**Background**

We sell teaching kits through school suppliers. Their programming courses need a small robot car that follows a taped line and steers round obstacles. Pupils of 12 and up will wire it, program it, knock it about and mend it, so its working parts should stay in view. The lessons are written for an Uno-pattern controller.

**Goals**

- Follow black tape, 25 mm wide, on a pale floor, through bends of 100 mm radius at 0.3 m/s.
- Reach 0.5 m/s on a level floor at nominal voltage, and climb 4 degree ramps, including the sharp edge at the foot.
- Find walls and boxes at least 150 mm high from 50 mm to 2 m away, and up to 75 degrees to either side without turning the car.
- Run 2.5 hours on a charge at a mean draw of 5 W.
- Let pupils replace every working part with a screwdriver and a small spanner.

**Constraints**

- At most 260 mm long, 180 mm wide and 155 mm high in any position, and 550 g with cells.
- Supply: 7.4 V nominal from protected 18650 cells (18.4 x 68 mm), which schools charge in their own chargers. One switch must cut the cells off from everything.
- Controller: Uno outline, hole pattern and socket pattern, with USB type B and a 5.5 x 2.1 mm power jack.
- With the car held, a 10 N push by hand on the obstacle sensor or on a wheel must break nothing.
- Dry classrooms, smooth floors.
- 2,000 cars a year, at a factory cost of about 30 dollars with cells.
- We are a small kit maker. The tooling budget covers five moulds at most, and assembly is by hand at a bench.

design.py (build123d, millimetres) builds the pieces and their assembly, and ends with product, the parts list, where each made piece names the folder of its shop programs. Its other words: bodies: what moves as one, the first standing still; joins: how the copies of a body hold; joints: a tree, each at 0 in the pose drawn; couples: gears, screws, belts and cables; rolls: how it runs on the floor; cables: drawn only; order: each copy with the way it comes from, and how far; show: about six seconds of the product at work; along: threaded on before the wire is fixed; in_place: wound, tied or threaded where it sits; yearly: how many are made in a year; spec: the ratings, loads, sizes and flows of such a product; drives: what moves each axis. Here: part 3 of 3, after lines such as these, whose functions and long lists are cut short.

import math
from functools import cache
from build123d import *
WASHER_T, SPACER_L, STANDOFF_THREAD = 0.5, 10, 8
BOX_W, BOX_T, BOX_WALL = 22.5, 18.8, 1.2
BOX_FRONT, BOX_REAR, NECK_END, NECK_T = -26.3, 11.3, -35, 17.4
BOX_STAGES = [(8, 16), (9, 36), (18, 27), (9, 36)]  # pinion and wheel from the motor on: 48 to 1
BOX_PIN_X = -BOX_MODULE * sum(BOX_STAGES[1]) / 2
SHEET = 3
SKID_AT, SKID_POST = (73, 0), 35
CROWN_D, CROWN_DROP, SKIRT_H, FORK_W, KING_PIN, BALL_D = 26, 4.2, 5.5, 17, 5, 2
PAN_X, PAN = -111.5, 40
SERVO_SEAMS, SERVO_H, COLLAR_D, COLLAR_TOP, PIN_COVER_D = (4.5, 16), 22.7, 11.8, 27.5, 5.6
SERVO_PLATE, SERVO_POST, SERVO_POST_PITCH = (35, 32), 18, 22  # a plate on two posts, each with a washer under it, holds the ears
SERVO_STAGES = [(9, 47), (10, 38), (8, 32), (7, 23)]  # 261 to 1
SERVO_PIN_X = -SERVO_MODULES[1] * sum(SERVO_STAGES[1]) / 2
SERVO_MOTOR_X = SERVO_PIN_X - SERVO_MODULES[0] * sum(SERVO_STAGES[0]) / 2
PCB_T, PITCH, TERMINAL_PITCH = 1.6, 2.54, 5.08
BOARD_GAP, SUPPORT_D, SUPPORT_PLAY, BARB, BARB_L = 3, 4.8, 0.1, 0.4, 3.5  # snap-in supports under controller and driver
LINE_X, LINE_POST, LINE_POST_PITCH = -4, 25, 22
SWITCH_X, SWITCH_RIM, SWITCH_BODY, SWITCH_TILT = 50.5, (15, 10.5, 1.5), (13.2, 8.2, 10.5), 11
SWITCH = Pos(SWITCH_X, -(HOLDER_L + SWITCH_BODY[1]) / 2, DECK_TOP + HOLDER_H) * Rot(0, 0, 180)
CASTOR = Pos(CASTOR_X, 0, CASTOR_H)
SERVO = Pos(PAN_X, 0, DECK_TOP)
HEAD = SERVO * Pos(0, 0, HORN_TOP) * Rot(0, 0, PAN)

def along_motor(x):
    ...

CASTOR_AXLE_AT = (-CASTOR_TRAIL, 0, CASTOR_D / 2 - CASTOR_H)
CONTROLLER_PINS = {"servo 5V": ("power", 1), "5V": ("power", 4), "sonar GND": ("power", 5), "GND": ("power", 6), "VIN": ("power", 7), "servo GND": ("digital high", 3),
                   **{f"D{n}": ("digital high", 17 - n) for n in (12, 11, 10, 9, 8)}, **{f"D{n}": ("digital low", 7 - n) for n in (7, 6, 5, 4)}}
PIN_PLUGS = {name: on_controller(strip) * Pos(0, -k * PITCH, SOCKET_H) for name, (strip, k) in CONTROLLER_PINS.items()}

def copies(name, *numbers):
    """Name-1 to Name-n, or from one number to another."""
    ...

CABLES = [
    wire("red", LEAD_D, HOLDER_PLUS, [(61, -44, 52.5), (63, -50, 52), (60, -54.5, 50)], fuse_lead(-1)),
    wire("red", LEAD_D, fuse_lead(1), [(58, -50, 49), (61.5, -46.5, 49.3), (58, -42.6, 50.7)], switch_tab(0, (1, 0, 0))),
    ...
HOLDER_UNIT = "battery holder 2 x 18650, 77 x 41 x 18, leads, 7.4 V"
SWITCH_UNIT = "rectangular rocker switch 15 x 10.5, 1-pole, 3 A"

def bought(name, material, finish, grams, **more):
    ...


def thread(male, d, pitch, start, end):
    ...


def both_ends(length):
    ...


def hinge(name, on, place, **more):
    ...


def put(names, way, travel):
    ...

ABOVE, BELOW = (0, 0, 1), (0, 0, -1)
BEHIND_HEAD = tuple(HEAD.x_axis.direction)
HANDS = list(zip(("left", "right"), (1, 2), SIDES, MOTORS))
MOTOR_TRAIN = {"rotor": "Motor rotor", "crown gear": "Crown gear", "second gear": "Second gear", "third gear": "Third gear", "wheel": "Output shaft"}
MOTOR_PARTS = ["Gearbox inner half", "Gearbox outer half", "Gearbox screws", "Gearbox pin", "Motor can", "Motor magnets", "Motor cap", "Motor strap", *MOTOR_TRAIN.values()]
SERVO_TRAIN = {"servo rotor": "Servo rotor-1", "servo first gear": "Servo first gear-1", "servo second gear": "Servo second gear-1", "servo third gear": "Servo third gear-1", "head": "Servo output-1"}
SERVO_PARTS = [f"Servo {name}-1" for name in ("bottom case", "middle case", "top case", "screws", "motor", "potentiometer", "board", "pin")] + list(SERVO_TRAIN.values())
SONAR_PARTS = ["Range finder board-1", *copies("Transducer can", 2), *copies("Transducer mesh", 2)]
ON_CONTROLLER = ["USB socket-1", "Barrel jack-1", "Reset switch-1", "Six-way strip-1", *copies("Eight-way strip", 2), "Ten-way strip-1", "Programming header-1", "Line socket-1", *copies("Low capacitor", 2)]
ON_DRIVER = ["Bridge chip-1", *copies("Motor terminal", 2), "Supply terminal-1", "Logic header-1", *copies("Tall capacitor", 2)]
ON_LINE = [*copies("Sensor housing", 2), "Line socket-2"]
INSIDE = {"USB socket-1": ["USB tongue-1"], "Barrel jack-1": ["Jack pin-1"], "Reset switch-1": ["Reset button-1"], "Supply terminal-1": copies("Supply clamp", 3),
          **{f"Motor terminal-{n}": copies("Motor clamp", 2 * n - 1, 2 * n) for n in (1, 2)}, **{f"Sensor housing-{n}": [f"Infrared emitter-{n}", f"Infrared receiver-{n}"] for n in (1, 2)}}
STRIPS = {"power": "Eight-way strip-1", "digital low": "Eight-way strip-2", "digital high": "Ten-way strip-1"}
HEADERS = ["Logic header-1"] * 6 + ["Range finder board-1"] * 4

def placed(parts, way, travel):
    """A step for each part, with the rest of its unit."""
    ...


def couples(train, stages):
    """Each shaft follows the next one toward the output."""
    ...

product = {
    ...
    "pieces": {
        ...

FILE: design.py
        "Cell holder": bought(HOLDER_UNIT, "ABS", "black plastic", 11),
        "Cell contacts": bought(HOLDER_UNIT, "spring steel, nickel plated", "nickel", 2, flexible=True),
        "Cell": bought("18650 lithium-ion cell 3.7 V 2200 mAh, with protection circuit and PTC thermistor", "steel", "#cfc6cc plastic", 45),
        "Fuse": bought("resettable fuse RUEF110, holds 1.1 A, trips at 2.2 A, 30 V, in line on the lead in a shrunk sleeve", "polyolefin", "black plastic", 0.6),
        "Switch housing": bought(SWITCH_UNIT, "nylon", "black plastic", 1.4),
        "Switch rocker": bought(SWITCH_UNIT, "nylon", "#e03c20 plastic", 0.5),
        "Brass spacer": bought(f"brass spacer M3 x {SPACER_L}, tapped through, 5.5 across flats", "brass", "brass", 1.8, threads=thread(False, 3, 0.5, 0, SPACER_L)),
        "Sensor post": bought(f"hexagon standoff M3 x {LINE_POST}, female-female, 5.5 across flats, brass", "brass", "brass", 4.8, threads=both_ends(LINE_POST)),
        "Servo post": bought(f"hexagon standoff M3 x {SERVO_POST}, female-female, 5.5 across flats, brass", "brass", "brass", 3.1, threads=both_ends(SERVO_POST)),
        "Skid post": bought(f"hexagon standoff M3 x {SKID_POST}, female-female, 5.5 across flats, nylon", "nylon", "black plastic", 0.9, threads=both_ends(SKID_POST)),
        "Skid": bought("nylon pan head screw M3 x 6", "nylon", "black plastic", 0.1, threads=thread(True, 3, 0.5, 0, -6)),
        "Board support": bought(f"snap-in circuit board support, locking at both ends, {BOARD_GAP} high, for 3.2 holes in a panel of {SHEET} and a board of {PCB_T}, nylon", "nylon", "black plastic", 0.1, flexible=True),
        "Motor bolt": {"bought": "ISO7045 M3x30"},
        "Deck screw": {"bought": "ISO7045 M3x8"},  # bought with a nylon locking patch, as are the spacer screws
        "Chip screw": {"bought": "ISO7045 M3x6"},
        "Spacer screw": {"bought": "ISO7045 M3x5"},
        "Head screw": {"bought": "ISO7045 M2x8"},
        "Plate screw": {"bought": "ISO7045 M3x10"},
        "Ear screw": {"bought": "ISO7045 M2x10"},
        "Holder screw": bought("countersunk screw ISO 7046 M3 x 10", "steel", "zinc steel", 0.6, threads=thread(True, 3, 0.5, -1.3, -10)),
        "Wheel screw": {"bought": "TAPPING 2.2x19"},
        "Range finder screw": {"bought": "TAPPING 1.8x6"},
        "Wheel washer": {"bought": "ISO7089 M2.5"},
        "Post washer": {"bought": "ISO7089 M3"},
        "M3 nut": {"bought": "ISO10511 M3"},
        "M2 nut": {"bought": "ISO10511 M2"}},
    "bodies": {
        "chassis": ["Deck-1"],
        **{f"{hand} {name}": [f"{piece}-{n}"] for hand, n, side, motor in HANDS for name, piece in MOTOR_TRAIN.items()},
        **{f"{hand} wheel": [f"{piece}-{n}" for piece in ("Output shaft", "Wheel coupler", "Rim", "Tyre", "Wheel washer", "Wheel screw")] for hand, n, side, motor in HANDS},
        **{name: [piece] for name, piece in SERVO_TRAIN.items()},
        "head": ["Servo output-1", "Servo horn-1", "Head-1", *copies("Head screw", 3), *copies("M2 nut", 2), *SONAR_PARTS, *copies("Range finder screw", 4), *copies("Socket plug", 7, 10)],
        "castor swivel": ["Castor fork-1", "Castor axle-1"],
        "castor wheel": ["Castor wheel-1"],
        "switch": ["Switch rocker-1"]},
    "joins": [
        *[[f"{outer}-{n}", f"{inner}-{n}", "press"] for n in (1, 2) for outer, inner in (("Tyre", "Rim"), ("Rim", "Wheel coupler"), ("Wheel coupler", "Output shaft"))],
        ["Switch housing-1", "Cell holder-1", "glue"],  # hot-melt
        *[["Switch glue-1", part, "glue"] for part in ("Switch housing-1", "Cell holder-1", "Deck-1")],
        *[[support, panel, "snap"] for support, board in zip(copies("Board support", 8), ["Controller board-1"] * 4 + ["Driver board-1"] * 4) for panel in ("Deck-1", board)],
        *[[cell, "Cell holder-1", "snap"] for cell in copies("Cell", 2)],
        *[[part, "Controller board-1", "solder"] for part in ON_CONTROLLER],
        *[[pin, "Driver board-1", "solder"] for part in ON_DRIVER for pin in INSIDE.get(part, [part])],
        *[[part, "Line sensor board-1", "solder"] for part in ON_LINE],
        # The plugs are gripped by spring contacts, which are drawn as tight holes
        *[[f"Pin plug-{k + 1}", STRIPS[strip], "press"] for k, (strip, pin) in enumerate(CONTROLLER_PINS.values())],
        *[[f"Socket plug-{k + 1}", header, "press"] for k, header in enumerate(HEADERS)],
        *[[f"Line plug-{n}", f"Line socket-{n}", "press"] for n in (1, 2)]],
    "joints": [
        *[joint for hand, n, side, motor in HANDS for joint in (
            hinge(f"{hand} wheel", "chassis", motor * Pos(0, 0, BOX_T / 2)),
            hinge(f"{hand} third gear", "chassis", motor * Pos(BOX_PIN_X, 0, 15)),
            hinge(f"{hand} second gear", "chassis", motor * Pos(0, 0, BOX_T / 2)),
            hinge(f"{hand} crown gear", "chassis", motor * Pos(BOX_PIN_X, 0, 6)),
            hinge(f"{hand} rotor", "chassis", motor * along_motor(NECK_END)))],
        hinge("head", "chassis", SERVO * Pos(0, 0, COLLAR_TOP), range=[-90 - PAN, 90 - PAN]),
        *[hinge(name, "chassis", SERVO * Pos(x, 0, 18)) for name, x in zip(SERVO_TRAIN, (SERVO_MOTOR_X, SERVO_PIN_X, 0, SERVO_PIN_X))],
        hinge("castor swivel", "chassis", CASTOR * Pos(0, 0, -CROWN_DROP)),
        hinge("castor wheel", "castor swivel", CASTOR * Pos(CASTOR_AXLE_AT) * Rot(90, 0, 0)),
        hinge("switch", "chassis", SWITCH * Pos(0, 0, SWITCH_RIM[2] / 2) * Rot(-90, 0, 0), range=[0, 2 * SWITCH_TILT], holds_by=["Switch housing-1", "Switch rocker-1"])],
    "couples": [
        *[couple for hand, n, side, motor in HANDS for couple in couples({f"{hand} {name}": f"{piece}-{n}" for name, piece in MOTOR_TRAIN.items()}, BOX_STAGES)[::-1]],
        *couples(SERVO_TRAIN, SERVO_STAGES)[::-1]],
    "drives": [  # at 6 V, which full cells give behind the bridge; the servo at 5 V
        *[{"joint": f"{hand} wheel", "by": [f"Motor can-{n}", f"Motor rotor-{n}"], "rated": 0.02, "peak": 0.08, "speed": 1200} for hand, n, side, motor in HANDS],
        {"joint": "head", "by": ["Servo motor-1", "Servo rotor-1"], "rated": 0.06, "peak": 0.18, "speed": 500}],
    "rolls": {"along": [-1, 0, 0], "wheels": [["left wheel", "Tyre-1"], ["right wheel", "Tyre-2"], ["castor wheel", "Castor wheel-1"]]},
    "cables": CABLES,
    "order": [
        {"put": ["Deck-1"]},
        put(copies("Post washer", 2), ABOVE, 10),
        put(copies("Servo post", 2), ABOVE, 10),  # before the castor covers their screws
        put(copies("Deck screw", 8, 9), BELOW, 12),
        {"group": "castor", "steps": [{"put": [f"Castor {part}-1" for part in ("plate", "balls", "fork", "axle", "wheel")]}, put(copies("Brass spacer", 4), ABOVE, 10), put(copies("Spacer screw", 4), BELOW, 8)]},
        put("@castor", BELOW, 20),
        put(copies("Deck screw", 4), ABOVE, 12),
        put(["Cell holder-1", "Cell contacts-1"], ABOVE, 20),
        put(copies("Holder screw", 2), ABOVE, 25),
        put(copies("M3 nut", 5, 6), BELOW, 8),
        {"group": "skid", "steps": [{"put": ["Skid post-1"]}, put("Skid-1", BELOW, 10)]},
        put("@skid", BELOW, 10),
        put("Deck screw-7", ABOVE, 25),
        put(copies("Motor plate", 4), ABOVE, 35),
        *[step for hand, n, side, motor in HANDS for step in (  # before the driver covers the upper nuts' bays
            put([f"{part}-{n}" for part in MOTOR_PARTS], BELOW, 40),
            put(copies("Motor bolt", 2 * n - 1, 2 * n), (0, side, 0), 35),
            *[{"put": [nut], "path": [[0, -5.5 * side, 0], [0, 0, -30]]} for nut in copies("M3 nut", 2 * n - 1, 2 * n)[::side]])],
        {"group": "line sensors", "steps": [{"put": ["Line sensor board-1"]}, *placed(ON_LINE, BELOW, 10), put(copies("Sensor post", 2), ABOVE, 10), put(copies("Spacer screw", 5, 6), BELOW, 15),
                                            put("Line plug-2", (1, 0, 0), 10)]},
        put("@line sensors", BELOW, 40),
        put(copies("Deck screw", 5, 6), ABOVE, 12),
        put(["Switch housing-1", "Switch rocker-1"], (0, -1, 0), 15),
        {"put": ["Switch glue-1"], "in_place": "poured"},
        {"group": "controller", "steps": [{"put": ["Controller board-1"]}, *placed(ON_CONTROLLER, ABOVE, 10)]},
        {"group": "driver", "steps": [{"put": ["Driver board-1"]}, put("Bridge chip-1", ABOVE, 10), put("Heat sink-1", ABOVE, 30), put("Chip screw-1", (1, 0, 0), 10), *placed(ON_DRIVER[1:], ABOVE, 15)]},
        put(copies("Board support", 8), ABOVE, 15),
        put("@controller", ABOVE, 20),
        put("@driver", ABOVE, 30),
        {"group": "servo", "steps": [{"put": ["Servo plate-1"]}, put(SERVO_PARTS, BELOW, 20), put(copies("Ear screw", 2), ABOVE, 15), put(copies("M2 nut", 3, 4), BELOW, 8)]},
        put("@servo", ABOVE, 20),
        put(copies("Plate screw", 2), ABOVE, 12),
        {"group": "head", "steps": [{"put": ["Head-1"]}, put("Servo horn-1", BELOW, 10), put(copies("Head screw", 2, 3), ABOVE, 12), put(copies("M2 nut", 2), BELOW, 8),
                                    put(SONAR_PARTS, BEHIND_HEAD, 20), put(copies("Range finder screw", 4), BEHIND_HEAD, 10),
                                    *[{"put": [plug], "path": [[0, 0, -6.2], list(HEAD.x_axis.direction * 20)]} for plug in copies("Socket plug", 7, 10)]]},
        put("@head", ABOVE, 15),
        put("Head screw-1", ABOVE, 12),
        *[put(plug, ABOVE, 16) for plug in copies("Pin plug", len(PIN_PLUGS)) + copies("Socket plug", 6)],
        put("Line plug-1", (0, 1, 0), 10),
        put(["Servo plug-1", "Fuse-1"], ABOVE, 20),
        *[step for hand, n, side, motor in HANDS for step in (
            put(f"Wheel coupler-{n}", (0, side, 0), 15),
            {"group": f"{hand} wheel", "steps": [{"put": [f"Rim-{n}"]}, put(f"Tyre-{n}", (0, side, 0), 30)]},
            put(f"@{hand} wheel", (0, side, 0), 20), put(f"Wheel washer-{n}", (0, side, 0), 15), put(f"Wheel screw-{n}", (0, side, 0), 35))],
        put(copies("Cell", 2), ABOVE, 25)],
    "show": [
        {"move": {"switch": 2 * SWITCH_TILT, "head": -PAN}, "seconds": 0.6},
        {"move": {"roll": 60, "castor swivel": 180}, "seconds": 0.6, "steady": True},
        {"move": {"roll": 220}, "seconds": 1.1, "steady": True},
        {"move": {"head": 90 - PAN}, "seconds": 0.7},
        {"move": {"head": -90 - PAN}, "seconds": 1.1},
        {"move": {"head": -PAN}, "seconds": 0.6},
        {"move": {"roll": 160, "castor swivel": 360}, "seconds": 0.6, "steady": True},
        {"move": {"roll": 0}, "seconds": 1.1, "steady": True}],
    "spec": {"grams": 480, "size": [228, 162, 138], "volts": 7.4, "watts": 5, "run_hours": 2.5},
}
